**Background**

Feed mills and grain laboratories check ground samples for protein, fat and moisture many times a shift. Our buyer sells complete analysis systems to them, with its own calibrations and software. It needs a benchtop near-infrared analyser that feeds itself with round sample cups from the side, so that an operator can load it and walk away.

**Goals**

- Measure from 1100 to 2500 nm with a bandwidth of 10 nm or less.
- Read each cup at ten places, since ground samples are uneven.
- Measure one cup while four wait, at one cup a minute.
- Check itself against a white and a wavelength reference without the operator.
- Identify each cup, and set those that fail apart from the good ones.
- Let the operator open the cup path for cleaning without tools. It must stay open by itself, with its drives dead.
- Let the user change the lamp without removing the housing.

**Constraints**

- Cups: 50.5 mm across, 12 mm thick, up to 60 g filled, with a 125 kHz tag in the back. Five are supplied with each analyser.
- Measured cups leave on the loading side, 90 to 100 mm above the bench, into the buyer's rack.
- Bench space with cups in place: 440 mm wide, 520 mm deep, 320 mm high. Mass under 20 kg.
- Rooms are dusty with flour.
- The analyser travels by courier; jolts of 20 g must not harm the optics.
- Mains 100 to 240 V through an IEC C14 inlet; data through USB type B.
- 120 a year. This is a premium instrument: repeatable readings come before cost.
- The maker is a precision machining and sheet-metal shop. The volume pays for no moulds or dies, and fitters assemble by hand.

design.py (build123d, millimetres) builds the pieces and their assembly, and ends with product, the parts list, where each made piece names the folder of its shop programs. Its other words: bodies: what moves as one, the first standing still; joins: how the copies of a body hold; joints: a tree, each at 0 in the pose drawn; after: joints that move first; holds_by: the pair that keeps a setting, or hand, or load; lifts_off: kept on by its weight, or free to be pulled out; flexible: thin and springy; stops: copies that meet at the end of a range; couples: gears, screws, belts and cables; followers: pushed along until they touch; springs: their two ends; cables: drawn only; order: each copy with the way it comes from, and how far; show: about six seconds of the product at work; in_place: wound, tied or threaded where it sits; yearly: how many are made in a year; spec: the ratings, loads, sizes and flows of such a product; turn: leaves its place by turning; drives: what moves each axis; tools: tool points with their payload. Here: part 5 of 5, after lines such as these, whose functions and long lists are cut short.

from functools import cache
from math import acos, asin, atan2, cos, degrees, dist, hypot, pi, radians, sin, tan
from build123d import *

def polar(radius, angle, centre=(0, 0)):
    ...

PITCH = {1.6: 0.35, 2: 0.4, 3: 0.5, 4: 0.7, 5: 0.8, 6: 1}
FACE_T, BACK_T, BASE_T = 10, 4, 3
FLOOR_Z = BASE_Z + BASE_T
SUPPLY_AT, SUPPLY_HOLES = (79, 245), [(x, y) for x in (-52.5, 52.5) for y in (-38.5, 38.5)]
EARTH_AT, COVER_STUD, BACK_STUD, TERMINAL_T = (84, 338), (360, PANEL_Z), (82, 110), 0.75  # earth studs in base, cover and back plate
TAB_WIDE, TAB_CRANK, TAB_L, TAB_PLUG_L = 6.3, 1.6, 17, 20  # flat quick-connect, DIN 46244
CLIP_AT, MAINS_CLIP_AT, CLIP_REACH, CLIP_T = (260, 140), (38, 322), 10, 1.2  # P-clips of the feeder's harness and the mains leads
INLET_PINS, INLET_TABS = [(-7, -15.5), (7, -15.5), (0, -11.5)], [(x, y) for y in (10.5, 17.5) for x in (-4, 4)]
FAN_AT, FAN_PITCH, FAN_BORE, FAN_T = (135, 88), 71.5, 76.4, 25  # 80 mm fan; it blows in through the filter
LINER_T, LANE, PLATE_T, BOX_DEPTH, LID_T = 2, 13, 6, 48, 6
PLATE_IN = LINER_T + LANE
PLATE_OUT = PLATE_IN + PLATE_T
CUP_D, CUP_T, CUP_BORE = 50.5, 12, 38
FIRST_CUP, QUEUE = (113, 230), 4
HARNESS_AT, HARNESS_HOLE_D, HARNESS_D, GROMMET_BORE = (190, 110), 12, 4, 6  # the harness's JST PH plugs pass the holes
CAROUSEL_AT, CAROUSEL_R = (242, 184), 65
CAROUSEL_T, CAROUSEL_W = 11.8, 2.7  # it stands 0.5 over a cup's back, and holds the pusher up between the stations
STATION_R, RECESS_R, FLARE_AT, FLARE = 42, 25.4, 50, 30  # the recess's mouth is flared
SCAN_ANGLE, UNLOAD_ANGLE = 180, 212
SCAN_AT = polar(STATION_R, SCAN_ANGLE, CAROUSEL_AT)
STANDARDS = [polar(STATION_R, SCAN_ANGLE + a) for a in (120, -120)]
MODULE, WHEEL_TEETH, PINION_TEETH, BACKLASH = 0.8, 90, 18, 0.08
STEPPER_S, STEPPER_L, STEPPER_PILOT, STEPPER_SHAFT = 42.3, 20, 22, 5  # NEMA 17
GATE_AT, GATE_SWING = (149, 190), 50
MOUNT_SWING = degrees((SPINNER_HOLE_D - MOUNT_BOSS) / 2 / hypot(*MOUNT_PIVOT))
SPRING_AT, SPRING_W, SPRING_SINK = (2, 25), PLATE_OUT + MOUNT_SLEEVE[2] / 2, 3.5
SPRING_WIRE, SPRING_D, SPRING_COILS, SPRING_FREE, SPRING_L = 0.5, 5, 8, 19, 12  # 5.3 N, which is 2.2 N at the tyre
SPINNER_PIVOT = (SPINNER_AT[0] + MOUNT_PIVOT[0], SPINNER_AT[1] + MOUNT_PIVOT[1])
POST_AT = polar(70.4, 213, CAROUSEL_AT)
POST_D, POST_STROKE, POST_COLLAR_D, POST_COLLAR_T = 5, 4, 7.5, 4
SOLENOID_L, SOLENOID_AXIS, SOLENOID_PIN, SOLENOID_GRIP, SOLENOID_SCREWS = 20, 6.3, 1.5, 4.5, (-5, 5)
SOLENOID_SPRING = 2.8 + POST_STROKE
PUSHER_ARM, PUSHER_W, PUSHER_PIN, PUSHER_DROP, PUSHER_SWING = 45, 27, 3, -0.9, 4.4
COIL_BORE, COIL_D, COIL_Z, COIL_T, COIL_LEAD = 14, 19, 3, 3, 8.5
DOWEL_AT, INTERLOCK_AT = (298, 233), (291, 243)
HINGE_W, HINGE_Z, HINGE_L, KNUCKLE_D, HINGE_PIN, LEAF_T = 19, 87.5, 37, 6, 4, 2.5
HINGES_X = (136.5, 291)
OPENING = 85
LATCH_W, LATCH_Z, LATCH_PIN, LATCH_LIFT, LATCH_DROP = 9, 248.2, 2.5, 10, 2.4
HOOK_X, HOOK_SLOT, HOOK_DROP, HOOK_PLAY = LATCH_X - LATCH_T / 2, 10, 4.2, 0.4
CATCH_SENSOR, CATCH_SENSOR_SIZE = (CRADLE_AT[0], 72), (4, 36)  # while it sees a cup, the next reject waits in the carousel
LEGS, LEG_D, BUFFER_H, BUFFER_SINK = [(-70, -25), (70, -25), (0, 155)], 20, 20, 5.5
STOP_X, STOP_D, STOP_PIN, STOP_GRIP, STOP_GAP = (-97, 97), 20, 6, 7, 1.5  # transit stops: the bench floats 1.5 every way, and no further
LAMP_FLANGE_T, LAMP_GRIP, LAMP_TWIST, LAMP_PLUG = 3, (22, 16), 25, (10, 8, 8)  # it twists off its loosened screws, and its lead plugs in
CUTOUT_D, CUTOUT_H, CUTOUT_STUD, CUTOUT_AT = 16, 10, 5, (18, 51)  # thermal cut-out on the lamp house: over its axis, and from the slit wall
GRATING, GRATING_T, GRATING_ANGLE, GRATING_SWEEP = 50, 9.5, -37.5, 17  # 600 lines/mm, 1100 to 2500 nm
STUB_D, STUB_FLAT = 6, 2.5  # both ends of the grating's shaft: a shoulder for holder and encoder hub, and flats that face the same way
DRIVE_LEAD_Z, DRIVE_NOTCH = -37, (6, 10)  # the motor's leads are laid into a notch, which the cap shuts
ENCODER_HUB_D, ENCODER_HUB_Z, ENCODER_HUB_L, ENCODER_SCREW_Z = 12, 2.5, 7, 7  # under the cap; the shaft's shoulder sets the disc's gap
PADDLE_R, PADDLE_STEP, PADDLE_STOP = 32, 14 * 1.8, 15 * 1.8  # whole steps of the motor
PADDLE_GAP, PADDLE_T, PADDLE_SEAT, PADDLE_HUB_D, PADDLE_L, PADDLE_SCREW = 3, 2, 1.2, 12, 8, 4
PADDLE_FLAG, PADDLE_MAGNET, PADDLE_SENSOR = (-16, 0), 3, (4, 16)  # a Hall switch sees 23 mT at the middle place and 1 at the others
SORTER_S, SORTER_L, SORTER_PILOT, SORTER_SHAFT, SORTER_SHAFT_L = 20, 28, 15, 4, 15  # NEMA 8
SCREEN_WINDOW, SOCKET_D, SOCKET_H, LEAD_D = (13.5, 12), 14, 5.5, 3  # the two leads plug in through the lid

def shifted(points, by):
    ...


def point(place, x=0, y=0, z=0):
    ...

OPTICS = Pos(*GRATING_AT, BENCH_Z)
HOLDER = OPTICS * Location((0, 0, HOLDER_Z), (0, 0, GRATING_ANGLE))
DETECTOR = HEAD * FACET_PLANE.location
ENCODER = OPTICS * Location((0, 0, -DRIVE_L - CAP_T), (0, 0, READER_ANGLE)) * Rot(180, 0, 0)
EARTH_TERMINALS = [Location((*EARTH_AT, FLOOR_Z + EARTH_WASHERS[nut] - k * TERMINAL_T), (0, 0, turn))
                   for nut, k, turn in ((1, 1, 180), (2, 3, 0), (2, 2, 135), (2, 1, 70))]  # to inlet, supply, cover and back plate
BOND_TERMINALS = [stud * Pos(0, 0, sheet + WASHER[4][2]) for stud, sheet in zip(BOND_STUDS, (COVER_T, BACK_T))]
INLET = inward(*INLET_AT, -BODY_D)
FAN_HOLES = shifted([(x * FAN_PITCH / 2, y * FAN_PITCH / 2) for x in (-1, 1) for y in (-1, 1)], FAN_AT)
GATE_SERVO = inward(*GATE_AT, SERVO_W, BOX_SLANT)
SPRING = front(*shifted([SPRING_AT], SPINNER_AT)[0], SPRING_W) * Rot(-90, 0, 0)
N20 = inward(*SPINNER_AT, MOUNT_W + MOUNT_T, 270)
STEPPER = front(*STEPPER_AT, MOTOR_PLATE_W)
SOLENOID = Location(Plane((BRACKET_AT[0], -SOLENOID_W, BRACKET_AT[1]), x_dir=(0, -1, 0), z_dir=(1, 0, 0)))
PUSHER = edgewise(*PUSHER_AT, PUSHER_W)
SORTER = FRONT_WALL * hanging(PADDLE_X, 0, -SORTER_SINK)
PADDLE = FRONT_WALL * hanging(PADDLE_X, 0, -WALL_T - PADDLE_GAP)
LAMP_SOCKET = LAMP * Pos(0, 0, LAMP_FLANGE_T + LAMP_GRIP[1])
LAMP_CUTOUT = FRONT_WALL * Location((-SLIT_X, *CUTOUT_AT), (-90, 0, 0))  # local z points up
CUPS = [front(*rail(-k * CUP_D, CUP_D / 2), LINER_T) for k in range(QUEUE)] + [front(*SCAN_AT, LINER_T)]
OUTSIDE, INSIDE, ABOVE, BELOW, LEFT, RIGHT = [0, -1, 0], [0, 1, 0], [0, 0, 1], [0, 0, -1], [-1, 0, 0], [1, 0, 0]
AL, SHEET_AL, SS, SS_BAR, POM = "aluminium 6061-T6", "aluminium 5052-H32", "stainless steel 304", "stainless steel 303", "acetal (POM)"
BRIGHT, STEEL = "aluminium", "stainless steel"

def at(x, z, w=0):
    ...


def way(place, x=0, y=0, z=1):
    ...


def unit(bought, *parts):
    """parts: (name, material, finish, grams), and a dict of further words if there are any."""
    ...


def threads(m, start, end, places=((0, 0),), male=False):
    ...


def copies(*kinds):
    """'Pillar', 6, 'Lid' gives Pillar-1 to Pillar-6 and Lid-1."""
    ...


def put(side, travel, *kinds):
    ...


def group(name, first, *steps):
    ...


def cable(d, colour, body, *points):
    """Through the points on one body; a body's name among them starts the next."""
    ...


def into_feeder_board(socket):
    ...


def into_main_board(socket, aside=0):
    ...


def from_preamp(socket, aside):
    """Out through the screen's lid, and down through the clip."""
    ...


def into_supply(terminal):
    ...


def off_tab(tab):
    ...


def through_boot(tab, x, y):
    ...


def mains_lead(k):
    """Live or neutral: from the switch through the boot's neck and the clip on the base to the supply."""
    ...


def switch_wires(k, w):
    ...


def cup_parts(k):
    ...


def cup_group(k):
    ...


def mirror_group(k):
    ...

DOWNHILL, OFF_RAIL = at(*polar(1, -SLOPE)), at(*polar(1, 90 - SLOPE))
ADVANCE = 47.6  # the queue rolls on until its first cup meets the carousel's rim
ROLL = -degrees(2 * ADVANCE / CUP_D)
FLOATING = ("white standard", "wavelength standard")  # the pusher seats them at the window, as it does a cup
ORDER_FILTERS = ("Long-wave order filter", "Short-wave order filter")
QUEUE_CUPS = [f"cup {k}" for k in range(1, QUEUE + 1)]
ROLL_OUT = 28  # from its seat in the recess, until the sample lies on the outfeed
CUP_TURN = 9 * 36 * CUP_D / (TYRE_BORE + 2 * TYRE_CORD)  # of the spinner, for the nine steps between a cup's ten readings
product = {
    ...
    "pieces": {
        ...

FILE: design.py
        **unit("reflective optical kit encoder 30, set-screw hub for a 6 mm shaft, centring bore 12, 5000 lines with index and interpolator, 5 V",
               ("Grating encoder", "pc", "black plastic", 4), ("Grating encoder cover", "pc", "black plastic", 1.7),
               ("Grating encoder disc", "aluminium and glass", BRIGHT, 2,
                {"threads": [{"male": False, "d": 3, "pitch": PITCH[3], "from": [ENCODER_HUB_D / 2, 0, ENCODER_SCREW_Z], "to": [STUB_FLAT, 0, ENCODER_SCREW_Z]}]})),
        **unit("subminiature microswitch with light lever 0.15 N, 13 x 6, PCB",
               ("Infeed switch", "pbt", "black plastic", 0.5), ("Infeed switch lever", "stainless steel 301", STEEL, 0.1)),
        **unit("reed switch in a round case 6 x 18, normally open", ("Interlock switch", "abs", "white plastic", 0.8)),
        **unit("diffuse photoelectric sensor in a smooth barrel 4 x 36, range 20, 24 V, NPN", ("Catch sensor", SS_BAR, STEEL, 2)),
        **unit("RFID antenna coil 125 kHz, 14 x 19 x 3, 737 uH, enamelled wire", ("RFID coil", "copper wire", "copper", 1.7)),
        # optics
        **unit("fused silica window 34 x 2", ("Scan window", "glass", "clear", 4)),
        **unit("fused silica window 35 x 1.5", ("Standard glass", "glass", "clear", 3.2)),
        **unit("white diffuse reflectance standard 32 x 6, ceramic", ("White standard", "ceramic", "white paint", 12)),
        **unit("rare-earth wavelength standard 32 x 6, ceramic", ("Wavelength standard", "ceramic", "#d9c9d6 paint", 12)),
        **unit("concave mirror 50, f 200, gold on glass", ("Mirror", "glass", "gold", 47)),
        **unit("ruled grating 50 x 50 x 9.5, 600 lines/mm, gold on glass", ("Grating", "glass", "gold", 59)),
        **unit("long-pass order-sorting filter 12.5 x 2, cut-on 1000 nm", ("Short-wave order filter", "glass", "#5a1f2a plastic", 0.6)),  # to 1700 nm
        **unit("long-pass order-sorting filter 12.5 x 2, cut-on 1500 nm", ("Long-wave order filter", "glass", "#33262a plastic", 0.6)),
        **unit("aspheric condenser lens 15 mm, f 12 mm, glass", ("Collecting lens", "glass", "clear", 1.6)),
        **unit("singlet lens 12 mm, plano-convex, f 15 mm, glass", ("Condenser lens", "glass", "clear", 0.86)),
        **unit("singlet lens 25 mm, plano-convex, f 50 mm, glass", ("Exit lens", "glass", "clear", 4.1)),
        **unit("tungsten-halogen lamp 12 V 20 W in a prefocused bayonet holder with a two-pin socket",
               ("Lamp holder", "ceramic", "white paint", 28), ("Lamp bulb", "glass", "clear", 2)),
        **unit("two-pin ceramic lamp plug, 12 V 4 A, lead at the side", ("Lamp plug", "ceramic", "white paint", 4)),
        **unit("bimetal thermostat 16 x 10 with M4 x 5 stud and insulated lead, opens at 100 C, closes by itself, 10 A",
               ("Lamp cut-out", "aluminium", BRIGHT, 6, {"threads": threads(4, 0, -CUTOUT_STUD, male=True)})),
        **unit("InGaAs photodiode 2.6 um, 3 mm, in a six-pin TO-8 can with thermoelectric cooler 1 W and thermistor", ("Detector", "kovar and glass", "gold", 5)),
        **unit("six-pin TO-8 socket with solder tails, 14 x 5.5", ("Detector socket", "tinned brass contacts in ptfe", "white plastic", 2)),
        # supply, air, feet and fittings
        **unit("enclosed power supply 24 V 108 W, 4.5 A, 129 x 97 x 30, with terminal cover",
               ("Power supply", "aluminium", BRIGHT, 340, {"threads": threads(3, 0, 2.5, SUPPLY_HOLES)}), ("Terminal cover", "pc", "clear", 2)),
        **unit("mains inlet IEC 60320 C14 with fuse drawer and two-pole rocker switch, 250 V 10 A", ("Mains inlet", "pa6", "black plastic", 28), ("Mains rocker", "pc", "red plastic", 1.5)),
        **unit("insulating boot for a power entry module 27 x 47, 58 long", ("Inlet boot", "silicone rubber", "black rubber", 12)),
        **unit("axial fan 80 x 80 x 25, 24 V, 64 m3/h", ("Fan frame", "pbt, glass-filled", "black plastic", 43.5), ("Fan rotor", "pbt, glass-filled", "dark grey plastic", 30)),
        **unit("insulated ring terminal for an M4 stud, crimped on 1 mm2", ("Earth terminal", "copper, tinned", "tin", 0.64)),
        **unit("cranked quick-connect tab 6.3 x 0.8 for an M4 stud", ("Earth tab", "brass, tinned", "tin", 0.8)),
        **unit("insulated locking quick-connect receptacle 6.3, crimped on 1 mm2", ("Earth plug", "brass, tinned", "tin", 1.2)),
        **unit("tapered rubber foot 25 x 22 with a steel washer for M5, bears 14 kg", ("Foot", "rubber", "black rubber", 9.5), ("Foot washer", "zinc steel", "zinc steel", 0.8)),
        **unit("rubber buffer mount 20 x 20 M6, stud 18 mm and tapped hole",
               ("Buffer stud", "zinc steel", "zinc steel", 8.6, {"threads": threads(6, 0, -18, male=True)}),
               ("Buffer rubber", "rubber, 55 shore a", "black rubber", 5.6),
               ("Buffer plate", "zinc steel", "zinc steel", 5.8, {"threads": threads(6, BUFFER_H, BUFFER_H - 6)})),
        **unit("rubber sleeve 3.5 x 8 x 12", ("Grating stop buffer", "rubber", "black rubber", 0.55)),
        **unit("rubber sleeve 3.5 x 8 x 5", ("Stay buffer", "rubber", "black rubber", 0.23)),
        **unit("nylon P-clip 4 mm, 10 wide, M4, black", *[(name, "pa6", "black plastic", 0.55) for name in ("Harness clip", "Mains clip")]),
        **unit("nylon P-clip 6 mm, 10 wide, M3, black", ("Detector lead clip", "pa6", "black plastic", 0.65)),
        **unit("cable tie 2.5 x 100, nylon, 80 N", ("Harness tie", "pa66", "white plastic", 0.3, {"flexible": True})),
        **unit("cable tie 2.5 x 150, nylon, 80 N", ("Boot tie", "pa66", "white plastic", 0.3, {"flexible": True})),
        **unit("cable tie 2.5 x 200, nylon, 80 N", ("Boot clamp", "pa66", "white plastic", 0.5, {"flexible": True})),
        **unit("slit nylon snap bush for a 9.5 mm hole, bore 4, 6 mm panel", ("Wire bush", "pa6", "white plastic", 0.5)),
        **unit("slit rubber grommet for a 12 mm hole, 12 x 6, 10 mm panel", ("Face grommet", "rubber", "black rubber", 1.3)),
        **unit("slit rubber grommet for a 12 mm hole, 12 x 6, 6 mm panel", ("Plate grommet", "rubber", "black rubber", 0.9)),
        **unit("cranked stainless torque hinge 37 x 2.5, three knuckles, 4 mm pin, 2.4 N m", ("Hinge fixed leaf", SS, STEEL, 19), ("Hinge moving leaf", SS, STEEL, 11)),
    },
    "bodies": {
        "frame": ["Base-1"],
        "feeder": copies(
            "Main plate", "Plate grommet", "Harness tie", "Wire bush", "Latch magnet", 4, "Latch stop pin", "Stay buffer", 2, "Fork washer", 2,
            "Blanking screw", "Pillar", 6, "Pillar screw", 6, "Wrap", "Lid", "Lid cap screw", 4, "Lid sunk screw", 2,
            "Hinge moving leaf", 2, "Moving leaf screw", 4, "Stay", "Stay pin", "Stay screw", 2, "Infeed track", "Outfeed track", "Shroud",
            "Track screw", 7, "Arm screw", 3, "Tail screw", 2, "Infeed guide", "Infeed guide screw", 2, "Outfeed guide",
            "Outfeed guide screw", 2, "Infeed switch", 2, "Infeed switch lever", 2, "Switch screw", 4, "Locating dowel", "Interlock magnet",
            "Latch pin", "Bearing housing", "Bearing housing screw", 3, "Carousel bearing outer", 2, "Felt ring", "Stepper", "Stepper stator",
            "Motor plate", "Stepper screw", 4, "Motor post", 4, "Motor plate screw", 2, "Short board post", 2, "Long board post", 2,
            "Feeder board", "Feeder board screw", 4, "Gate stop pin", "Gate servo", "Gate servo post", 2, "Gate servo screw", 2,
            "Spinner pivot sleeve", "Spinner pivot washer", "Spinner mount screw", "Spinner spring", "Spring seat", "Spring seat screw", 2,
            "Post bush", "Solenoid", "Solenoid coil", "Solenoid spring", "Solenoid bracket", "Solenoid screw", 2, "Bracket screw", 2,
            "Pusher fork", "Fork screw", 2, "Pusher pin"),
        "latch": ["Latch-1"],
        "gate": copies("Gate", "Gate screw", "Gate servo output"),
        "carousel": copies("Carousel", "Carousel shaft", "Carousel bearing inner", 2, "Carousel circlip", 2, "Key", "Gear wheel", "Home magnet",
                           "Keeper washer", "Keeper screw", "Encoder magnet", "Carousel screw", 3, "Carousel pin", "Bearing spacer"),
        "white standard": copies("Standard cell-1", "White standard", "Standard glass-1"),
        "wavelength standard": copies("Standard cell-2", "Wavelength standard", "Standard glass-2"),
        "pinion": copies("Pinion", "Pinion set screw", "Stepper shaft"),
        "spinner arm": copies("Spinner mount", "Spinner motor", "Spinner motor screw", 2),
        "spinner": copies("Spinner wheel", "Spinner tyre", "Spinner set screw", "Spinner motor shaft"),
        "post": copies("Reject post", "Solenoid plunger"),
        "pusher": copies("Pusher arm", "Pusher weight", "Weight screw", "Pusher shoe", "RFID coil", "Shoe washer", "Shoe screw"),
        "grating": copies("Grating shaft", "Grating bearing inner", 2, "Grating circlip", "Grating rotor", "Grating encoder disc",
                          "Encoder set screw", "Grating holder", "Grating", "Holder set screw"),
        "paddle": copies("Filter paddle", *ORDER_FILTERS, "Paddle magnet", "Paddle set screw", "Paddle stepper shaft"),
        "sample": cup_parts(QUEUE + 1),
        **{name: cup_parts(k) for k, name in enumerate(QUEUE_CUPS, 1)},
    },
    "joins": [
        # set screws, plugs and the metal threads on motors, shafts and hinges also have medium thread-locker, which is not listed
        *[[name, "Cover-1", "press"] for name in copies("Clinch nut", 2, "Panel earth stud-1")],
        *[[name, "Base-1", "press"] for name in copies("Foot nut", 4, "Flange nut", 3, "Clip stud", 2, "Duct stud", 2, "Earth stud")],
        *[[name, "Face plate-1", "press"] for name in copies("Cover pin", 2)],
        *[[name, "Liner-1", "press"] for name in copies("Liner stud", 6)], ["Panel earth stud-2", "Back plate-1", "press"],
        *[[name, "Stay pin-1", "press"] for name in copies("Stay buffer", 2)],
        *[[name, "Main plate-1", "glue"] for name in copies("Latch magnet", 4)], ["Wire bush-1", "Main plate-1", "press"],
        ["Scan window-1", "Face plate-1", "glue"], ["Interlock switch-1", "Face plate-1", "glue"], ["Catch sensor-1", "Face plate-1", "glue"],
        ["Collecting lens-1", "Detector head-1", "glue"], ["Lamp plug-1", "Lamp holder-1", "press"],
        ["Lamp bulb-1", "Lamp holder-1", "glue"],  # the lamp's maker cements it in focus
        ["Detector-1", "Heat sink-1", "glue"], ["Condenser lens-1", "Lamp house-1", "glue"], ["Exit lens-1", "Lens tube-1", "glue"],
        *[[f"Mirror-{k}", f"Mirror cell-{k}", "glue"] for k in (1, 2)],
        *[[name, "Filter paddle-1", "glue"] for name in copies(*ORDER_FILTERS, "Paddle magnet")],
        *[[name, "Slit wall-1", "press"] for name in copies("Paddle stop pin", 2)], ["Paddle sensor-1", "Slit wall-1", "glue"],
        ["Gate-1", "Gate servo output-1", "press"], ["Carousel pin-1", "Carousel shaft-1", "press"],
        ["Detector socket-1", "Preamp board-1", "solder"], ["Earth plug-1", "Earth tab-1", "press"],
        ["Inlet boot-1", "Mains inlet-1", "press"], ["Boot clamp-1", "Inlet boot-1", "tie"],
        ["Grating-1", "Grating holder-1", "glue"], ["Grating stator-1", "Drive housing-1", "glue"],
        ["Grating rotor-1", "Grating shaft-1", "glue"], ["Grating encoder cover-1", "Grating encoder-1", "press"],
        ["Grating bearing outer-2", "Drive housing-1", "press"],
        *[[name, "Grating shaft-1", "press"] for name in copies("Grating bearing inner", 2)],
        *[[name, "Optical bench-1", "press"] for name in copies("Grating stop pin", 2)],
        *[[f"Grating stop buffer-{k}", f"Grating stop pin-{k}", "press"] for k in (1, 2)],
        ["Carousel bearing outer-2", "Bearing housing-1", "press"], ["Spinner tyre-1", "Spinner wheel-1", "press"],
        *[[name, "Carousel shaft-1", "press"] for name in copies("Carousel bearing inner", 2)],
        ["Felt ring-1", "Bearing housing-1", "glue"], ["Home magnet-1", "Gear wheel-1", "press"], ["Encoder magnet-1", "Carousel shaft-1", "glue"],
        ["White standard-1", "Standard cell-1", "glue"], ["Wavelength standard-1", "Standard cell-2", "glue"],
        *[[f"Standard glass-{k}", f"Standard cell-{k}", "glue"] for k in (1, 2)], ["Latch stop pin-1", "Shroud-1", "press"],
        ["Gate stop pin-1", "Main plate-1", "press"], ["Post bush-1", "Main plate-1", "press"], ["Reject post-1", "Solenoid plunger-1", "glue"],
        ["Pusher pin-1", "Pusher fork-1", "press"], ["Stay pin-1", "Stay-1", "press"], ["Latch pin-1", "Shroud-1", "press"],
        ["Locating dowel-1", "Shroud-1", "press"], ["Interlock magnet-1", "Shroud-1", "glue"],
        *[join for ring, glass, back, tag in map(cup_parts, range(1, QUEUE + 2))
          for join in ([glass, ring, "glue"], [back, ring, "press"], [tag, back, "glue"])],
    ],
    "joints": [
        {"name": "latch", "type": "hinge", "on": "feeder", "moves": "latch", "at": at(HOOK_X, LATCH_Z, LATCH_W), "axis": LEFT,
         "range": [0, LATCH_LIFT], "holds_by": ["Latch-1", "Latch magnet-1"]},  # the magnets draw the tab down
        {"name": "service hinge", "type": "hinge", "on": "frame", "moves": "feeder", "at": at(HINGES_X[0], HINGE_Z, HINGE_W), "axis": RIGHT,
         "range": [0, OPENING], "after": {"latch": LATCH_LIFT},
         "holds_by": ["Hinge fixed leaf-1", "Hinge moving leaf-1"]},  # the two hinges give 4.8 N m, 3.8 at the least; the feeder with full cups asks 2.5
        {"name": "gate", "type": "hinge", "on": "feeder", "moves": "gate", "at": at(*GATE_AT, PLATE_IN), "axis": OUTSIDE, "range": [0, GATE_SWING]},
        {"name": "carousel", "type": "hinge", "on": "feeder", "moves": "carousel", "at": at(*CAROUSEL_AT, PLATE_OUT), "axis": OUTSIDE},
        # the standards lie loose in their holes, where they can also turn
        *[{"name": name, "type": "slide", "on": "carousel", "moves": name, "at": at(*place, LINER_T), "axis": OUTSIDE,
           "range": [0, LANE - CUP_T], "holds_by": "load"} for name, place in zip(FLOATING, shifted(STANDARDS, CAROUSEL_AT))],
        {"name": "pinion", "type": "hinge", "on": "feeder", "moves": "pinion", "at": point(STEPPER), "axis": OUTSIDE},
        # the spring lays the tyre on the cup; with none at the window the arm swings on to its stop
        {"name": "spinner arm", "type": "hinge", "on": "feeder", "moves": "spinner arm", "at": at(*SPINNER_PIVOT, SPRING_W), "axis": OUTSIDE,
         "range": [-MOUNT_SWING, MOUNT_SWING], "after": {"carousel": -60}, "holds_by": "load"},
        {"name": "spinner", "type": "hinge", "on": "spinner arm", "moves": "spinner", "at": point(N20), "axis": OUTSIDE},
        {"name": "reject post", "type": "slide", "on": "feeder", "moves": "post", "at": at(*POST_AT, PLATE_OUT), "axis": INSIDE,
         "range": [0, POST_STROKE]},
        # the pusher's own weight lays it on a cup or standard; between the stations it rides on the carousel's face, clear of the rolling cups
        {"name": "pusher", "type": "hinge", "on": "feeder", "moves": "pusher", "at": point(PUSHER), "axis": LEFT,
         "range": [PUSHER_DROP, PUSHER_SWING]},
        {"name": "grating", "type": "hinge", "on": "frame", "moves": "grating", "at": point(OPTICS), "axis": ABOVE,
         "range": [-GRATING_SWEEP, GRATING_SWEEP]},
        {"name": "filter paddle", "type": "hinge", "on": "frame", "moves": "paddle", "at": point(PADDLE), "axis": INSIDE,
         "range": [-PADDLE_STOP, PADDLE_STOP]},
        # every cup is loose: it rolls down the infeed, rides in the recess and leaves by the outfeed or the chute;
        {"name": "sample", "type": "turn-slide", "on": "carousel", "moves": "sample", "at": point(CUPS[-1], z=CUP_T / 2), "axis": LEFT,
         "about": OUTSIDE, "range": {"slide": [0, ROLL_OUT], "turn": [-360, 360]}, "lifts_off": True, "after": {"carousel": UNLOAD_ANGLE - SCAN_ANGLE},
         "holds_by": [cup_parts(QUEUE + 1)[0], "Spinner tyre-1"]},  # at the window the sprung tyre keeps it in the recess
        *[{"name": name, "type": "turn-slide", "on": "feeder", "moves": name, "at": point(CUPS[k], z=CUP_T / 2), "axis": DOWNHILL,
           "about": OUTSIDE, "range": {"slide": [0, ADVANCE], "turn": [ROLL, 0]}, "lifts_off": True,
           "holds_by": [cup_parts(k + 1)[0], cup_parts(k)[0] if k else "Gate-1"],
           "after": {"gate": GATE_SWING, "carousel": UNLOAD_ANGLE - SCAN_ANGLE, **{f"{ahead}.slide": ADVANCE for ahead in QUEUE_CUPS[:k]}}}
          for k, name in enumerate(QUEUE_CUPS)],
    ],
    "stops": [
        {"joint": "service hinge", "at": 0, "between": ["Shroud-1", "Liner-1"]},
        {"joint": "service hinge", "at": OPENING, "between": ["Stay buffer-1", "Face plate-1"]},
        {"joint": "latch", "at": 0, "between": ["Latch-1", "Main plate-1"]},
        {"joint": "latch", "at": LATCH_LIFT, "between": ["Latch-1", "Face plate-1"]},
        {"joint": "reject post", "at": 0, "between": ["Reject post-1", "Solenoid-1"]},
        {"joint": "reject post", "at": POST_STROKE, "between": ["Reject post-1", "Post bush-1"]},
        *[{"joint": "spinner arm", "at": end * MOUNT_SWING, "between": ["Spinner mount-1", "Main plate-1"]} for end in (-1, 1)],
        {"joint": "pusher", "at": PUSHER_DROP, "between": ["Pusher shoe-1", "Main plate-1"]},
        {"joint": "pusher", "at": PUSHER_SWING, "between": ["Pusher arm-1", "Main plate-1"]},
        *[{"joint": "filter paddle", "at": end * PADDLE_STOP, "between": ["Filter paddle-1", f"Paddle stop pin-{k}"]} for k, end in ((1, -1), (2, 1))],
        *[{"joint": name, "at": end, "between": [f"Standard cell-{k}", wall]}
          for k, name in enumerate(FLOATING, 1) for end, wall in ((0, "Liner-1"), (LANE - CUP_T, "Main plate-1"))],
    ],
    "couples": [
        {"follows": "pinion", "drive": "carousel", "ratio": -WHEEL_TEETH / PINION_TEETH, "between": ["Pinion-1", "Gear wheel-1"]},
        {"follows": "sample.turn", "drive": "spinner", "between": [cup_parts(QUEUE + 1)[0], "Spinner tyre-1"], "friction": True},
    ],
    "followers": [{"joint": "pusher", "between": ["Pusher shoe-1", "Carousel-1", cup_parts(QUEUE + 1)[3], *copies("Standard cell", 2)], "toward": -1}],
    "springs": [{"copy": "Solenoid spring-1", "from": ["feeder", point(SOLENOID, SOLENOID_L / 2, 0, SOLENOID_AXIS)],
                 "to": ["post", point(SOLENOID, SOLENOID_L / 2 + SOLENOID_SPRING, 0, SOLENOID_AXIS)]},
                {"copy": "Spinner spring-1", "from": ["spinner arm", point(SPRING)], "to": ["feeder", point(SPRING, z=SPRING_L)]}],
    "drives": [
        {"joint": "gate", "by": ["Gate servo-1", "Gate servo output-1"], "rated": 0.06, "peak": 0.18, "speed": 170},
        {"joint": "carousel", "by": ["Stepper-1", "Stepper shaft-1"], "rated": 0.35, "peak": 0.65, "speed": 120},
        {"joint": "spinner", "by": ["Spinner motor-1", "Spinner motor shaft-1"], "rated": 0.03, "peak": 0.12, "speed": 450},
        {"joint": "reject post", "by": ["Solenoid-1", "Solenoid plunger-1"], "rated": 0.6, "peak": 4, "speed": 50},
        {"joint": "grating", "by": ["Grating stator-1", "Grating rotor-1"], "rated": 0.1, "peak": 0.28, "speed": 130},
        {"joint": "filter paddle", "by": ["Paddle stepper-1", "Paddle stepper shaft-1"], "rated": 0.005, "peak": 0.011, "speed": 600},
    ],
    "tools": [{"on": "Carousel-1", "at": at(*polar(STATION_R - RECESS_R, SCAN_ANGLE, CAROUSEL_AT), CAROUSEL_W + CAROUSEL_T / 2), "payload_kg": 0.06}],
    # Rails
    #   100-240 V AC, 1.2 A: inlet with fuse (T 2 A) and two-pole switch -> supply
    #     a boot covers the inlet's tabs and a cover the supply's screws; the leads are tied in the boot's neck and clipped beside the supply
    #   earth: to its own stud and nut on the base, and on to the supply, the cover and the back plate; the face by its bare threads
    #   0 V meets earth once, by the main board's plated hole and its brass post; the preamp's screening box is earthed through the head
    #   24 V, 4.5 A: supply -> main board (fuse 4 A) -> the grating's bridges, the paddle's driver and the converters;
    #     through a 0.5 A fuse to the fan and the catch's sensor; through a 1.5 A fuse and the interlock's switch to the feeder
    #   converters on the main board: 12 V, 3 A -> lamp;  5 V, 1 A -> logic, encoder and Hall sensors, 0.25 A;
    #     3.3 V, 1 A -> the detector's cooler
    #   5 V, 10 mA from a linear regulator, and a 4.096 V reference -> the measuring converter and the preamp board
    #   converters on the feeder board: 12 V, 1 A -> spinner and solenoid, 0.45 A;  5 V, 2 A -> logic, RFID reader and gate servo, 1 A
    # Main board
    #   grating motor, 2.7 A, 7.5 A peak: three half bridges, "motor" cable; its Hall sensors: "hall" cable
    #   grating encoder, 320 000 counts a turn (0.05 nm), 116 kHz at full speed: quadrature counter, "encoder" cable
    #   paddle stepper, 0.14 A a phase and half of it at rest (0.3 W): microstepping driver; its Hall switch: one input; both on the "paddle" plug
    #   lamp, 1.7 A: "lamp" cable, in series with the cut-out on its house, whose lead ends in the same plug;  fan, 0.1 A: "fan" cable
    #   detector: plugged into the preamp board; 16-bit converter, shielded "detector" cable;  catch's sensor, 15 mA: one input, "catch" cable
    #   cooler, 0.3 A, 0.45 A at most: linear current regulator, which the controller sets by the can's thermistor, "cooler" cable to the preamp board
    #   interlock reed: gate of the feeder's power switch, "interlock" cable; it cuts the feeder's drives when the plate opens
    # Feeder board, fed by the four-core harness (24 V and RS-485) across the hinge line
    #   stepper, 1 A a phase: two H bridges, "stepper" cable; its absolute encoder and home sensor are on the board's underside
    #   spinner, 0.2 A, with encoder: one H bridge, "spinner" cable;  gate servo, 0.8 A: pulse output, "gate" cable
    #   solenoid, 0.25 A: switch with diode, "post" cable;  infeed switches: two inputs, "switches" cables;  RFID coil: reader, "coil" cable
    # The cover's earth lead has 150 of slack: its plug comes out through the back plate's notch with the cover, and is pulled off there.
    "cables": [
        *[cable(2, colour, "frame", *off_tab(INLET_PINS[k]), point(INLET, INLET_PINS[k][0], -3, -46), *off_tab(INLET_TABS[k])[::-1])
          for k, colour in enumerate(("brown", "blue"))],
        *[cable(2, colour, "frame", *mains_lead(k)) for k, colour in enumerate(("brown", "blue"))],
        cable(2, "green", "frame", *through_boot(INLET_PINS[2], 0, -1.2), [56, 305, 84], [55, 299, 72], [47, 312, 61], [41, 331, 51], [47, 338, 36],
              *[point(EARTH_TERMINALS[0], x, 0, 1.65) for x in (23, 16)]),
        cable(2, "green", "frame", *[point(EARTH_TERMINALS[1], x, 0, 1.65) for x in (16, 23)], [113, 342, 42], [104, 343, 52], [86, 331, 51], *into_supply(4)),
        cable(2, "green", "frame", *[point(EARTH_TERMINALS[2], x, 0, 1.65) for x in (16, 23)], [56, 362, 37], [32, 362, 39], [13, 345, 60], [10, 290, 78],
              [12, 258, 100], [9, 280, 121], *[point(BOND_TERMINALS[0], TAB_L + x, 0, TAB_CRANK + TERMINAL_T / 2) for x in (22, 10)]),
        cable(2, "green", "frame", *[point(EARTH_TERMINALS[3], x, 0, 1.65) for x in (16, 23)], [91, 367, 45], [85, 370, 60], [82, 373, 76],
              *[point(BOND_TERMINALS[1], x, 0, 1.65) for x in (23, 16)]),
        cable(2.4, "red", "frame", *into_supply(0)[::-1], [132, 332, 52], [160, 333.5, 70], [179, 333.5, 71], *into_main_board("supply", -2.5)),
        cable(2.4, "black", "frame", *into_supply(2)[::-1], [118, 333, 55], [160, 338.5, 70], [179, 338.5, 71], *into_main_board("supply", 2.5)),
        cable(2, "red", "frame", [174, 355, 88], [180, 355, 88], [187, 354, 83], [187, 353, 73], *into_main_board("fan")),
        cable(3.5, "white", "frame", *[point(LAMP_SOCKET, 0, y, LAMP_PLUG[2] / 2) for y in (-6, -16)], [91, 22, 148], [106, 27, 124], [121, 52, 108],
              [121, 100, 98], [109, 150, 88], [111, 208, 80], [150, 275, 84], [178, 310, 78], *into_main_board("lamp")),
        cable(2.5, "white", "frame", *[point(LAMP_CUTOUT, x, 0, CUTOUT_H / 2) for x in (7, 15)], [117, 54, 203], [125, 56, 188], [125, 58, 150],
              [123, 74, 115], [121, 102, 103], [109, 150, 93], [111, 208, 85], [150, 275, 89], [177, 313, 83], *into_main_board("lamp", 4)),
        cable(3, "black", "frame", point(OPTICS, -1, 14, DRIVE_LEAD_Z + 0.6), point(OPTICS, -1, 34, DRIVE_LEAD_Z + 0.6), [156, 240, 94],
              [178, 280, 79], *into_main_board("motor")),
        cable(1.6, "grey", "frame", point(OPTICS, 1.6, 14, DRIVE_LEAD_Z + 1), point(OPTICS, 1.6, 34, DRIVE_LEAD_Z + 1), [164, 232, 90],
              [181, 263, 74], *into_main_board("hall")),
        cable(2.5, "grey", "frame", *[point(ENCODER, x, 0, 2.3) for x in (20, 29)], [186, 211, 79], [202, 240, 75], *into_main_board("encoder")),
        cable(2.5, "black", "frame", *[point(SORTER, 0, y, 3.6 - SORTER_L) for y in (11, 20)], [177, 86, 135], [186, 108, 106], [203, 180, 92],
              [222, 240, 76], *into_main_board("paddle", 1)),
        cable(1.6, "grey", "frame", *[point(PADDLE, *PADDLE_FLAG, -PADDLE_GAP - PADDLE_SENSOR[1] - out) for out in (-1, 5)], [161, 86, 178], [171, 86, 138],
              [183, 108, 105], [200, 180, 91], [220, 239, 74], *into_main_board("paddle", -1)),
        cable(LEAD_D, "black", "frame", *from_preamp("main", LEAD_D / 2), [268, 60, 125], [266, 95, 100], [256, 170, 88], [242, 238, 77],
              *into_main_board("detector")),
        cable(LEAD_D, "grey", "frame", *from_preamp("cooler", -LEAD_D / 2), [272, 58, 124], [272, 92, 97], [271, 200, 74], [268, 280, 80], [273, 300, 74],
              *into_main_board("cooler")),
        cable(2, "black", "frame", *[at(*CATCH_SENSOR, -CATCH_SENSOR_SIZE[1] - out) for out in (0, 8)], [264, 62, 70], [280, 120, 60], [287, 230, 64],
              [283, 276, 76], [276, 288, 72], *into_main_board("catch")),
        cable(2, "white", "frame", at(*INTERLOCK_AT, -17), at(*INTERLOCK_AT, -24), [280, 42, 240], [282, 60, 212], [290, 92, 125], [283, 210, 82],
              [276, 257, 73], *into_main_board("interlock")),

        cable(HARNESS_D, "grey", "frame", *into_main_board("feeder")[::-1], [261, 236, 74], [261, 195, 48],
              *[[CLIP_AT[0], CLIP_AT[1] + dy, FLOOR_Z + CLIP_T + HARNESS_D / 2] for dy in (14, 0, -14)], [256, 80, 44], [232, 48, 56],
              [208, 70, 72], [196, 62, 98], at(*HARNESS_AT, -34), at(*HARNESS_AT, -FACE_T - 4), at(*HARNESS_AT, 2),
              "feeder", at(*HARNESS_AT, PLATE_IN), at(*HARNESS_AT, PLATE_OUT + 8), at(197, 107, 47), at(216, 106.5, 57), *into_feeder_board("harness")),
        cable(2.5, "black", "feeder", *[point(STEPPER, 0, y, 3.6 - STEPPER_L) for y in (-22, -25)], at(244, 107, 34), at(251, 107, 50),
              *into_feeder_board("stepper")),
        cable(2, "orange", "feeder", *[point(GATE_SERVO, x, 0, -12) for x in (5.5, 11)], at(151, 168, 49), at(175, 167, 58), *into_feeder_board("gate")),
        cable(3, "grey", "spinner arm", point(N20, 0, 4.5, -26.5), point(N20, 0, 10, -26.5), "feeder", at(191, 183, 55), *into_feeder_board("spinner")),
        cable(1.6, "red", "feeder", *[point(SOLENOID, 6, y, SOLENOID_AXIS) for y in (4, 8)], at(188, 133, 49), at(197, 141, 58), *into_feeder_board("post")),
        *[cable(1, "white", "feeder", *switch_wires(k, PLATE_IN - 1.9 + 1.2 * k), *into_feeder_board("switches")) for k in (0, 1)],
        cable(1, "red", "pusher", *[at(SCAN_AT[0] + COIL_LEAD, SCAN_AT[1], w) for w in (19.5, 27)], at(208, 193, 36),
              "feeder", at(198, 201, 43), at(193, 199, 53), *into_feeder_board("coil")),
    ],
    "order": [
        # the face, with the detector behind the window
        group("detector", ["Heat sink"], put(way(DETECTOR, z=-1), 14, "Detector")),
        group("preamp", ["Preamp board"], put(way(DETECTOR, z=-1), 5, "Detector socket")),
        group("head", ["Detector head"], put(way(DETECTOR), 26, "Collecting lens"), put(way(DETECTOR), 14, "@detector"),
              *[put(way(DETECTOR), 25, *parts) for parts in (("Heat sink screw", 2), ("Preamp post", 2), ("@preamp",), ("Preamp screw", 2), ("Screen lid",),
                                                             ("Screen lid screw", "Detector lead clip"), ("Lead clip washer",), ("Lead clip screw",))]),
        group("liner", ["Liner"], put(OUTSIDE, 20, "Liner stud", 6)),
        group("face", ["Face plate"], put(INSIDE, 10, "Tie rod", 2), put(OUTSIDE, 25, "Tie rod screw", 2), put(BELOW, 10, "Cover pin", 2),
              put(INSIDE, 10, "Front transit stop", 2), put(OUTSIDE, 25, "Front stop screw", 2),
              put(INSIDE, 14, "Interlock switch", "Catch sensor"), put(OUTSIDE, 20, "@liner"), put(INSIDE, 10, "Liner washer", 6), put(INSIDE, 10, "Liner nut", 6),
              put(OUTSIDE, 5, "Lamp hatch"), put(OUTSIDE, 12, "Hatch screw", 2),
              put(OUTSIDE, 5, "Scan window"), put(OUTSIDE, 5, "Hinge block", 2), put(INSIDE, 20, "Hinge block screw", 4),
              put(INSIDE, 10, "@head"), put(INSIDE, 45, "Detector head screw", 2)),
        # the monochromator
        group("spindle", ["Grating shaft"], put(BELOW, 40, "Grating rotor"), put(ABOVE, 42, "Grating bearing inner-1", "Grating bearing outer-1"),
              put(ABOVE, 35, "Wave washer")),
        group("grating drive", ["Drive housing"], put(BELOW, 30, "Grating stator", "Grating windings", "Grating Hall board"),
              put(BELOW, 75, "@spindle"), put(ABOVE, 25, "Grating bearing inner-2", "Grating bearing outer-2"), put(ABOVE, 18, "Grating circlip"),
              put(BELOW, 16, "Drive cap"), put(BELOW, 12, "Drive cap screw", 3), put(BELOW, 14, "Grating encoder"),
              put(BELOW, 20, "Encoder screw", 2), put(BELOW, 12, "Grating encoder disc"), put(way(ENCODER, 1, 0, 0), 20, "Encoder set screw"),
              put(BELOW, 12, "Grating encoder cover")),
        group("holder", ["Grating holder"], put(way(HOLDER, 0, 1, 0), 20, "Grating")),
        group("lamp", ["Lamp house"], put(ABOVE, 8, "Lamp cut-out"), put(OUTSIDE, 45, "Condenser lens"), put(OUTSIDE, 22, "Lamp holder", "Lamp bulb"), put(OUTSIDE, 22, "Lamp screw", 2),
              put(OUTSIDE, 12, "Lamp plug")),
        group("exit optics", ["Lens tube"], put(OUTSIDE, 10, "Exit lens")),
        group("paddle", ["Filter paddle"], put(INSIDE, 5, *ORDER_FILTERS, "Paddle magnet")),
        group("slit unit", ["Slit wall"], put(INSIDE, 10, "Paddle stop pin", 2), put(OUTSIDE, 14, "Paddle sensor"), put(OUTSIDE, 6, "Lamp spacer"),
              put(OUTSIDE, 8, "@lamp", "@exit optics"), put(INSIDE, 5, "Slit", 2), put(INSIDE, 28, "Slit screw", 2, "Lamp house screw", 2),
              put(OUTSIDE, 22, "Paddle stepper", "Paddle stepper stator", "Paddle stepper shaft"), put(INSIDE, 14, "Paddle stepper screw", 4),
              put(INSIDE, 12, "@paddle"), put(ABOVE, 10, "Paddle set screw")),
        group("entrance side", ["Side wall-1"], put(RIGHT, 5, "Entrance baffle"), put(RIGHT, 10, "Baffle screw-1", "Baffle screw-2")),
        group("exit side", ["Side wall-2"], put(LEFT, 5, "Exit baffle"), put(LEFT, 10, "Baffle screw-3", "Baffle screw-4")),
        mirror_group(1), mirror_group(2),
        group("monochromator", ["Optical bench"], put(ABOVE, 12, "Grating stop pin", 2), put(ABOVE, 15, "Grating stop buffer", 2),
              put(BELOW, 30, "@grating drive"), put(ABOVE, 20, "Drive housing screw", 3), put(ABOVE, 15, "@holder"),
              put(way(HOLDER, 0, 1, 0), 10, "Holder set screw"), put(ABOVE, 10, "@mirror a", "@mirror b"),
              put(BELOW, 3, "Mirror mount washer", 4), put(BELOW, 24, "Mirror mount screw", 4),
              put(ABOVE, 10, "@slit unit", "Rear wall"), put(ABOVE, 80, "@entrance side", "@exit side"), put(BELOW, 24, "Wall screw", 8),
              put(INSIDE, 10, "Key hole plug", 6)),
        # the feeder
        # the first bearing is pressed on by its inner ring and slides into its seat; the second is pressed by both rings, down to the spacer
        group("carousel spindle", ["Carousel shaft"], put(INSIDE, 8, "Carousel pin"), put(OUTSIDE, 45, "Felt ring"),
              put(OUTSIDE, 42, "Carousel bearing inner-1", "Carousel bearing outer-1")),
        group("bearing unit", ["Bearing housing"], put(INSIDE, 45, "@carousel spindle"), put(OUTSIDE, 32, "Bearing spacer"),
              put(OUTSIDE, 28, "Carousel bearing inner-2", "Carousel bearing outer-2"), put(OUTSIDE, 22, "Carousel circlip-1")),
        group("wheel", ["Gear wheel"], put(OUTSIDE, 8, "Home magnet"), put(OUTSIDE, 5, "Keeper washer"), put(OUTSIDE, 8, "Keeper screw")),
        group("white standard", ["Standard cell-1"], put(INSIDE, 9, "White standard"), put(INSIDE, 4, "Standard glass-1")),
        group("wavelength standard", ["Standard cell-2"], put(INSIDE, 9, "Wavelength standard"), put(INSIDE, 4, "Standard glass-2")),
        group("carousel", ["Carousel"], put(OUTSIDE, 15, "@white standard", "@wavelength standard")),
        group("carousel motor", ["Stepper", "Stepper stator", "Stepper shaft"], put(OUTSIDE, 25, "Motor plate"), put(OUTSIDE, 10, "Stepper screw", 4),
              put(OUTSIDE, 22, "Pinion"), put(ABOVE, 8, "Pinion set screw")),
        group("spinner wheel", ["Spinner wheel"], put(INSIDE, 6, "Spinner tyre")),
        group("spinner", ["Spinner mount"], put(OUTSIDE, 25, "Spinner motor", "Spinner motor shaft"), put(INSIDE, 12, "Spinner motor screw", 2),
              put(INSIDE, 10, "@spinner wheel"), put(RIGHT, 8, "Spinner set screw"), put(OUTSIDE, 12, "Spinner pivot sleeve")),
        group("solenoid", ["Solenoid", "Solenoid coil", "Solenoid plunger", "Solenoid spring"], put(INSIDE, 8, "Reject post"),
              put(LEFT, 5, "Solenoid bracket"), put(LEFT, 8, "Solenoid screw", 2)),
        group("shoe", ["Pusher shoe"], {"put": ["RFID coil-1"], "in_place": "wound"}),
        group("pusher", ["Pusher arm"], put(OUTSIDE, 5, "Pusher weight"), put(INSIDE, 22, "Weight screw"), put(INSIDE, 5, "@shoe"),
              put(OUTSIDE, 3, "Shoe washer"), put(OUTSIDE, 18, "Shoe screw"), put(ABOVE, 20, "Pusher fork"), put(RIGHT, 28, "Pusher pin")),
        group("infeed", ["Infeed track"], put(OUTSIDE, 10, "Infeed switch", 2, "Infeed switch lever", 2), put(OUTSIDE, 15, "Switch screw", 4),
              put(INSIDE, 22, "Infeed guide"), put(INSIDE, 10, "Infeed guide screw", 2)),
        group("outfeed", ["Outfeed track"], put(INSIDE, 5, "Outfeed guide"), put(INSIDE, 10, "Outfeed guide screw", 2)),
        group("shroud", ["Shroud"], put(INSIDE, 10, "Locating dowel", "Interlock magnet"), put(LEFT, 10, "Latch stop pin"),
              put(LEFT, 5, "Latch"), put(LEFT, 34, "Latch pin")),
        group("stay", ["Stay"], put(RIGHT, 14, "Stay pin"), put(LEFT, 8, "Stay buffer-1"), put(RIGHT, 8, "Stay buffer-2")),
        *[cup_group(k) for k in range(1, QUEUE + 2)],
        group("feeder", ["Main plate"], put(OUTSIDE, 10, "Post bush", "Blanking screw"), put(ABOVE, 6, "Latch magnet", 4),
              put(OUTSIDE, 5, "Pillar", 6), put(INSIDE, 15, "Pillar screw", 6),
              put(OUTSIDE, 22, "@spinner"), put(OUTSIDE, 3, "Spinner pivot washer"), put(OUTSIDE, 20, "Spinner mount screw"),
              put(ABOVE, 5, "Spinner spring"), put(ABOVE, 5, "Spring seat"), put(OUTSIDE, 20, "Spring seat screw", 2),
              put(INSIDE, 10, "Gate stop pin"), put(OUTSIDE, 6, "Gate servo post", 2),
              put(OUTSIDE, 16, "Gate servo", "Gate servo output"), put(OUTSIDE, 22, "Gate servo screw", 2), put(INSIDE, 14, "Gate"),
              put(INSIDE, 15, "Gate screw"), put(OUTSIDE, 10, "@solenoid"), put(OUTSIDE, 10, "Bracket screw", 2),
              put(OUTSIDE, 12, "@pusher"), put(OUTSIDE, 3, "Fork washer", 2), put(OUTSIDE, 20, "Fork screw", 2), put(OUTSIDE, 15, "@bearing unit"),
              put(OUTSIDE, 12, "Bearing housing screw", 3),
              put(RIGHT, 5, "Key"), put(OUTSIDE, 10, "Motor post", 4), put(OUTSIDE, 25, "@carousel motor"), put(OUTSIDE, 12, "Motor plate screw", 2),
              put(OUTSIDE, 30, "@wheel"), put(OUTSIDE, 6, "Carousel circlip-2"), put(OUTSIDE, 6, "Encoder magnet"),
              put(OUTSIDE, 10, "Short board post", 2, "Long board post", 2), put(OUTSIDE, 16, "Feeder board"), put(OUTSIDE, 10, "Feeder board screw", 4),
              put(INSIDE, 10, "@carousel"), put(INSIDE, 14, "Carousel screw", 3), put(INSIDE, 16, "@infeed", "@outfeed", "@shroud"),
              put(INSIDE, 22, "Track screw", 7, "Arm screw", 3), put(OUTSIDE, 14, "Tail screw", 2),
              put(INSIDE, 12, "Hinge moving leaf", 2, "Hinge fixed leaf", 2), put(INSIDE, 10, "Moving leaf screw", 4),
              put(OUTSIDE, 8, "Wire bush"), put(INSIDE, 15, "@cup e")),
        # the back and the cover
        group("back", ["Back plate"], put(INSIDE, 14, "Panel earth stud-2"), put(OUTSIDE, 10, "Panel earth washer-2"),
              put(OUTSIDE, 10, "Earth terminal-5"), put(OUTSIDE, 10, "Panel earth nut-2"), put(INSIDE, 36, "Mains inlet", "Mains rocker"), put(INSIDE, 12, "Inlet screw", 2),
              put(OUTSIDE, 5, "Cover block", 2, "Rear transit stop", 2), put(INSIDE, 15, "Cover block screw", 2, "Rear stop screw", 2),
              put(OUTSIDE, 5, "Fan frame", "Fan rotor"), put(INSIDE, 19, "Fan screw", 4),
              *[{"put": [f"Fan nut-{k}"], "path": [at(0, 0, 9), at(x - FAN_AT[0], z - FAN_AT[1])]} for k, (x, z) in enumerate(FAN_HOLES, 1)]),
        group("cover", ["Cover"], put(RIGHT, 5, "Clinch nut", 2), put(LEFT, 14, "Panel earth stud-1"),
              *[put(RIGHT, 12, part) for part in ("Panel earth washer-1", "Earth tab", "Panel earth nut-1")],
              {"put": ["Earth plug-1"], "path": [[0, -12, 0], [20, 0, 0], [0, 80, 0]]}),
        # the chassis, and all on to it
        {"put": ["Base-1"]},
        put(ABOVE, 5, "Foot nut", 4), put(OUTSIDE, 5, "Flange nut", 3), put(BELOW, 22, "Clip stud", 2, "Duct stud", 2, "Earth stud"),
        put(BELOW, 5, "Foot", 4, "Foot washer", 4), put(BELOW, 28, "Foot screw", 4),
        put(OUTSIDE, 10, "@face"), put(INSIDE, 12, "Face screw", 3),
        put(OUTSIDE, 40, "@feeder"), put(BELOW, 12, "Fixed leaf screw", 4), put(INSIDE, 16, "@stay"), put(OUTSIDE, 30, "Stay screw", 2),
        # the harness goes through face and plate with its plugs on, and the box is shut after it
        put(INSIDE, 14, "Face grommet"), put(OUTSIDE, 10, "Plate grommet"), {"put": ["Harness tie-1"], "in_place": "tied"},
        put(OUTSIDE, 55, "Wrap"), put(OUTSIDE, 6, "Lid"), put(OUTSIDE, 15, "Lid cap screw", 4, "Lid sunk screw", 2),
        put(ABOVE, 12, "Strike"), put(INSIDE, 12, "Strike screw", 2),
        put(OUTSIDE, 10, "Reject catch"), put(OUTSIDE, 28, "Catch front screw"), put(INSIDE, 24, "Catch inner screw"),
        put(ABOVE, 12, "Harness clip", "Mains clip", "Lamp duct"), put(ABOVE, 10, "Clip washer", 2, "Duct washer", 2), put(ABOVE, 10, "Clip nut", 2, "Duct nut", 2),
        put(ABOVE, 10, "Power supply"), put(BELOW, 8, "Supply screw", 4), put(ABOVE, 8, "Terminal cover"),
        *[put(ABOVE, 19, f"Earth {part}") for part in ("lock washer-1", "nut-1", "terminal-1", "lock washer-2", "nut-2",
                                                       "terminal-2", "terminal-3", "terminal-4", "lock washer-3", "nut-3")],
        put(ABOVE, 5, "Main board post", 4), put(BELOW, 10, "Main post screw", 4), put(ABOVE, 5, "Main board"), put(ABOVE, 10, "Main board screw", 4),
        put(ABOVE, 5, "Bench leg", 3), put(BELOW, 15, "Leg screw", 3), put(ABOVE, 22, "Buffer stud", 3, "Buffer rubber", 3, "Buffer plate", 3),
        {"put": ["@monochromator"], "path": [[0, STOP_GRIP + 1, 0], [0, 0, 190]]},
        put(ABOVE, 16, "Buffer screw", 3), put(ABOVE, 5, "Optics lid"), put(ABOVE, 12, "Optics lid screw", 8),
        # the chassis is whole and earthed before the cover goes on, and stays so when it comes off
        put(INSIDE, 120, "@back"), put(INSIDE, 15, "Back screw", 5), put(OUTSIDE, 32, "Inlet boot"),
        {"put": ["Boot clamp-1", "Boot tie-1"], "in_place": "tied"},
        put(INSIDE, 6, "Filter spacer", 4), put(INSIDE, 6, "Filter frame"), put(INSIDE, 12, "Filter frame screw", 4), put(ABOVE, 90, "Filter mat"),
        put(INSIDE, 395, "@cover"), put(LEFT, 10, "Cover screw-1"), put(RIGHT, 10, "Cover screw-2"),
        put(LEFT, 5, "Side panel"), put(LEFT, 14, "Thumb screw", 2),
        *[put(OFF_RAIL, 60, f"@cup {letter}") for letter in "abcd"],
    ],
    "show": [
        {"move": {"carousel": -120, "grating": -GRATING_SWEEP}, "seconds": 0.6},  # a standard comes to the window
        {"move": {"grating": GRATING_SWEEP, "filter paddle": PADDLE_STEP}, "seconds": 0.6},  # the reference scan
        {"move": {"carousel": 0, "grating": -GRATING_SWEEP, "filter paddle": -PADDLE_STEP}, "seconds": 0.6},
        {"move": {"spinner": CUP_TURN, "grating": GRATING_SWEEP, "filter paddle": 0}, "seconds": 1.1, "steady": True},  # the sample's scan
        {"move": {"reject post": POST_STROKE}, "seconds": 0.2},  # the post keeps the cup in until its result is known
        {"move": {"carousel": UNLOAD_ANGLE - SCAN_ANGLE}, "seconds": 0.3},
        {"move": {"reject post": 0, "gate": GATE_SWING}, "seconds": 0.3},
        {"move": {"sample.slide": ROLL_OUT, **{f"{name}.slide": ADVANCE for name in QUEUE_CUPS}, **{f"{name}.turn": ROLL for name in QUEUE_CUPS}},
         "seconds": 1},  # the sample rolls out, and the queue rolls on
        {"move": {"gate": 0, "latch": LATCH_LIFT}, "seconds": 0.3},
        {"move": {"service hinge": OPENING}, "seconds": 1.2},  # opened for cleaning
    ],
    "spec": {"size": [394, 457, None], "grams": 16000, "volts": 230, "watts": 75},
}
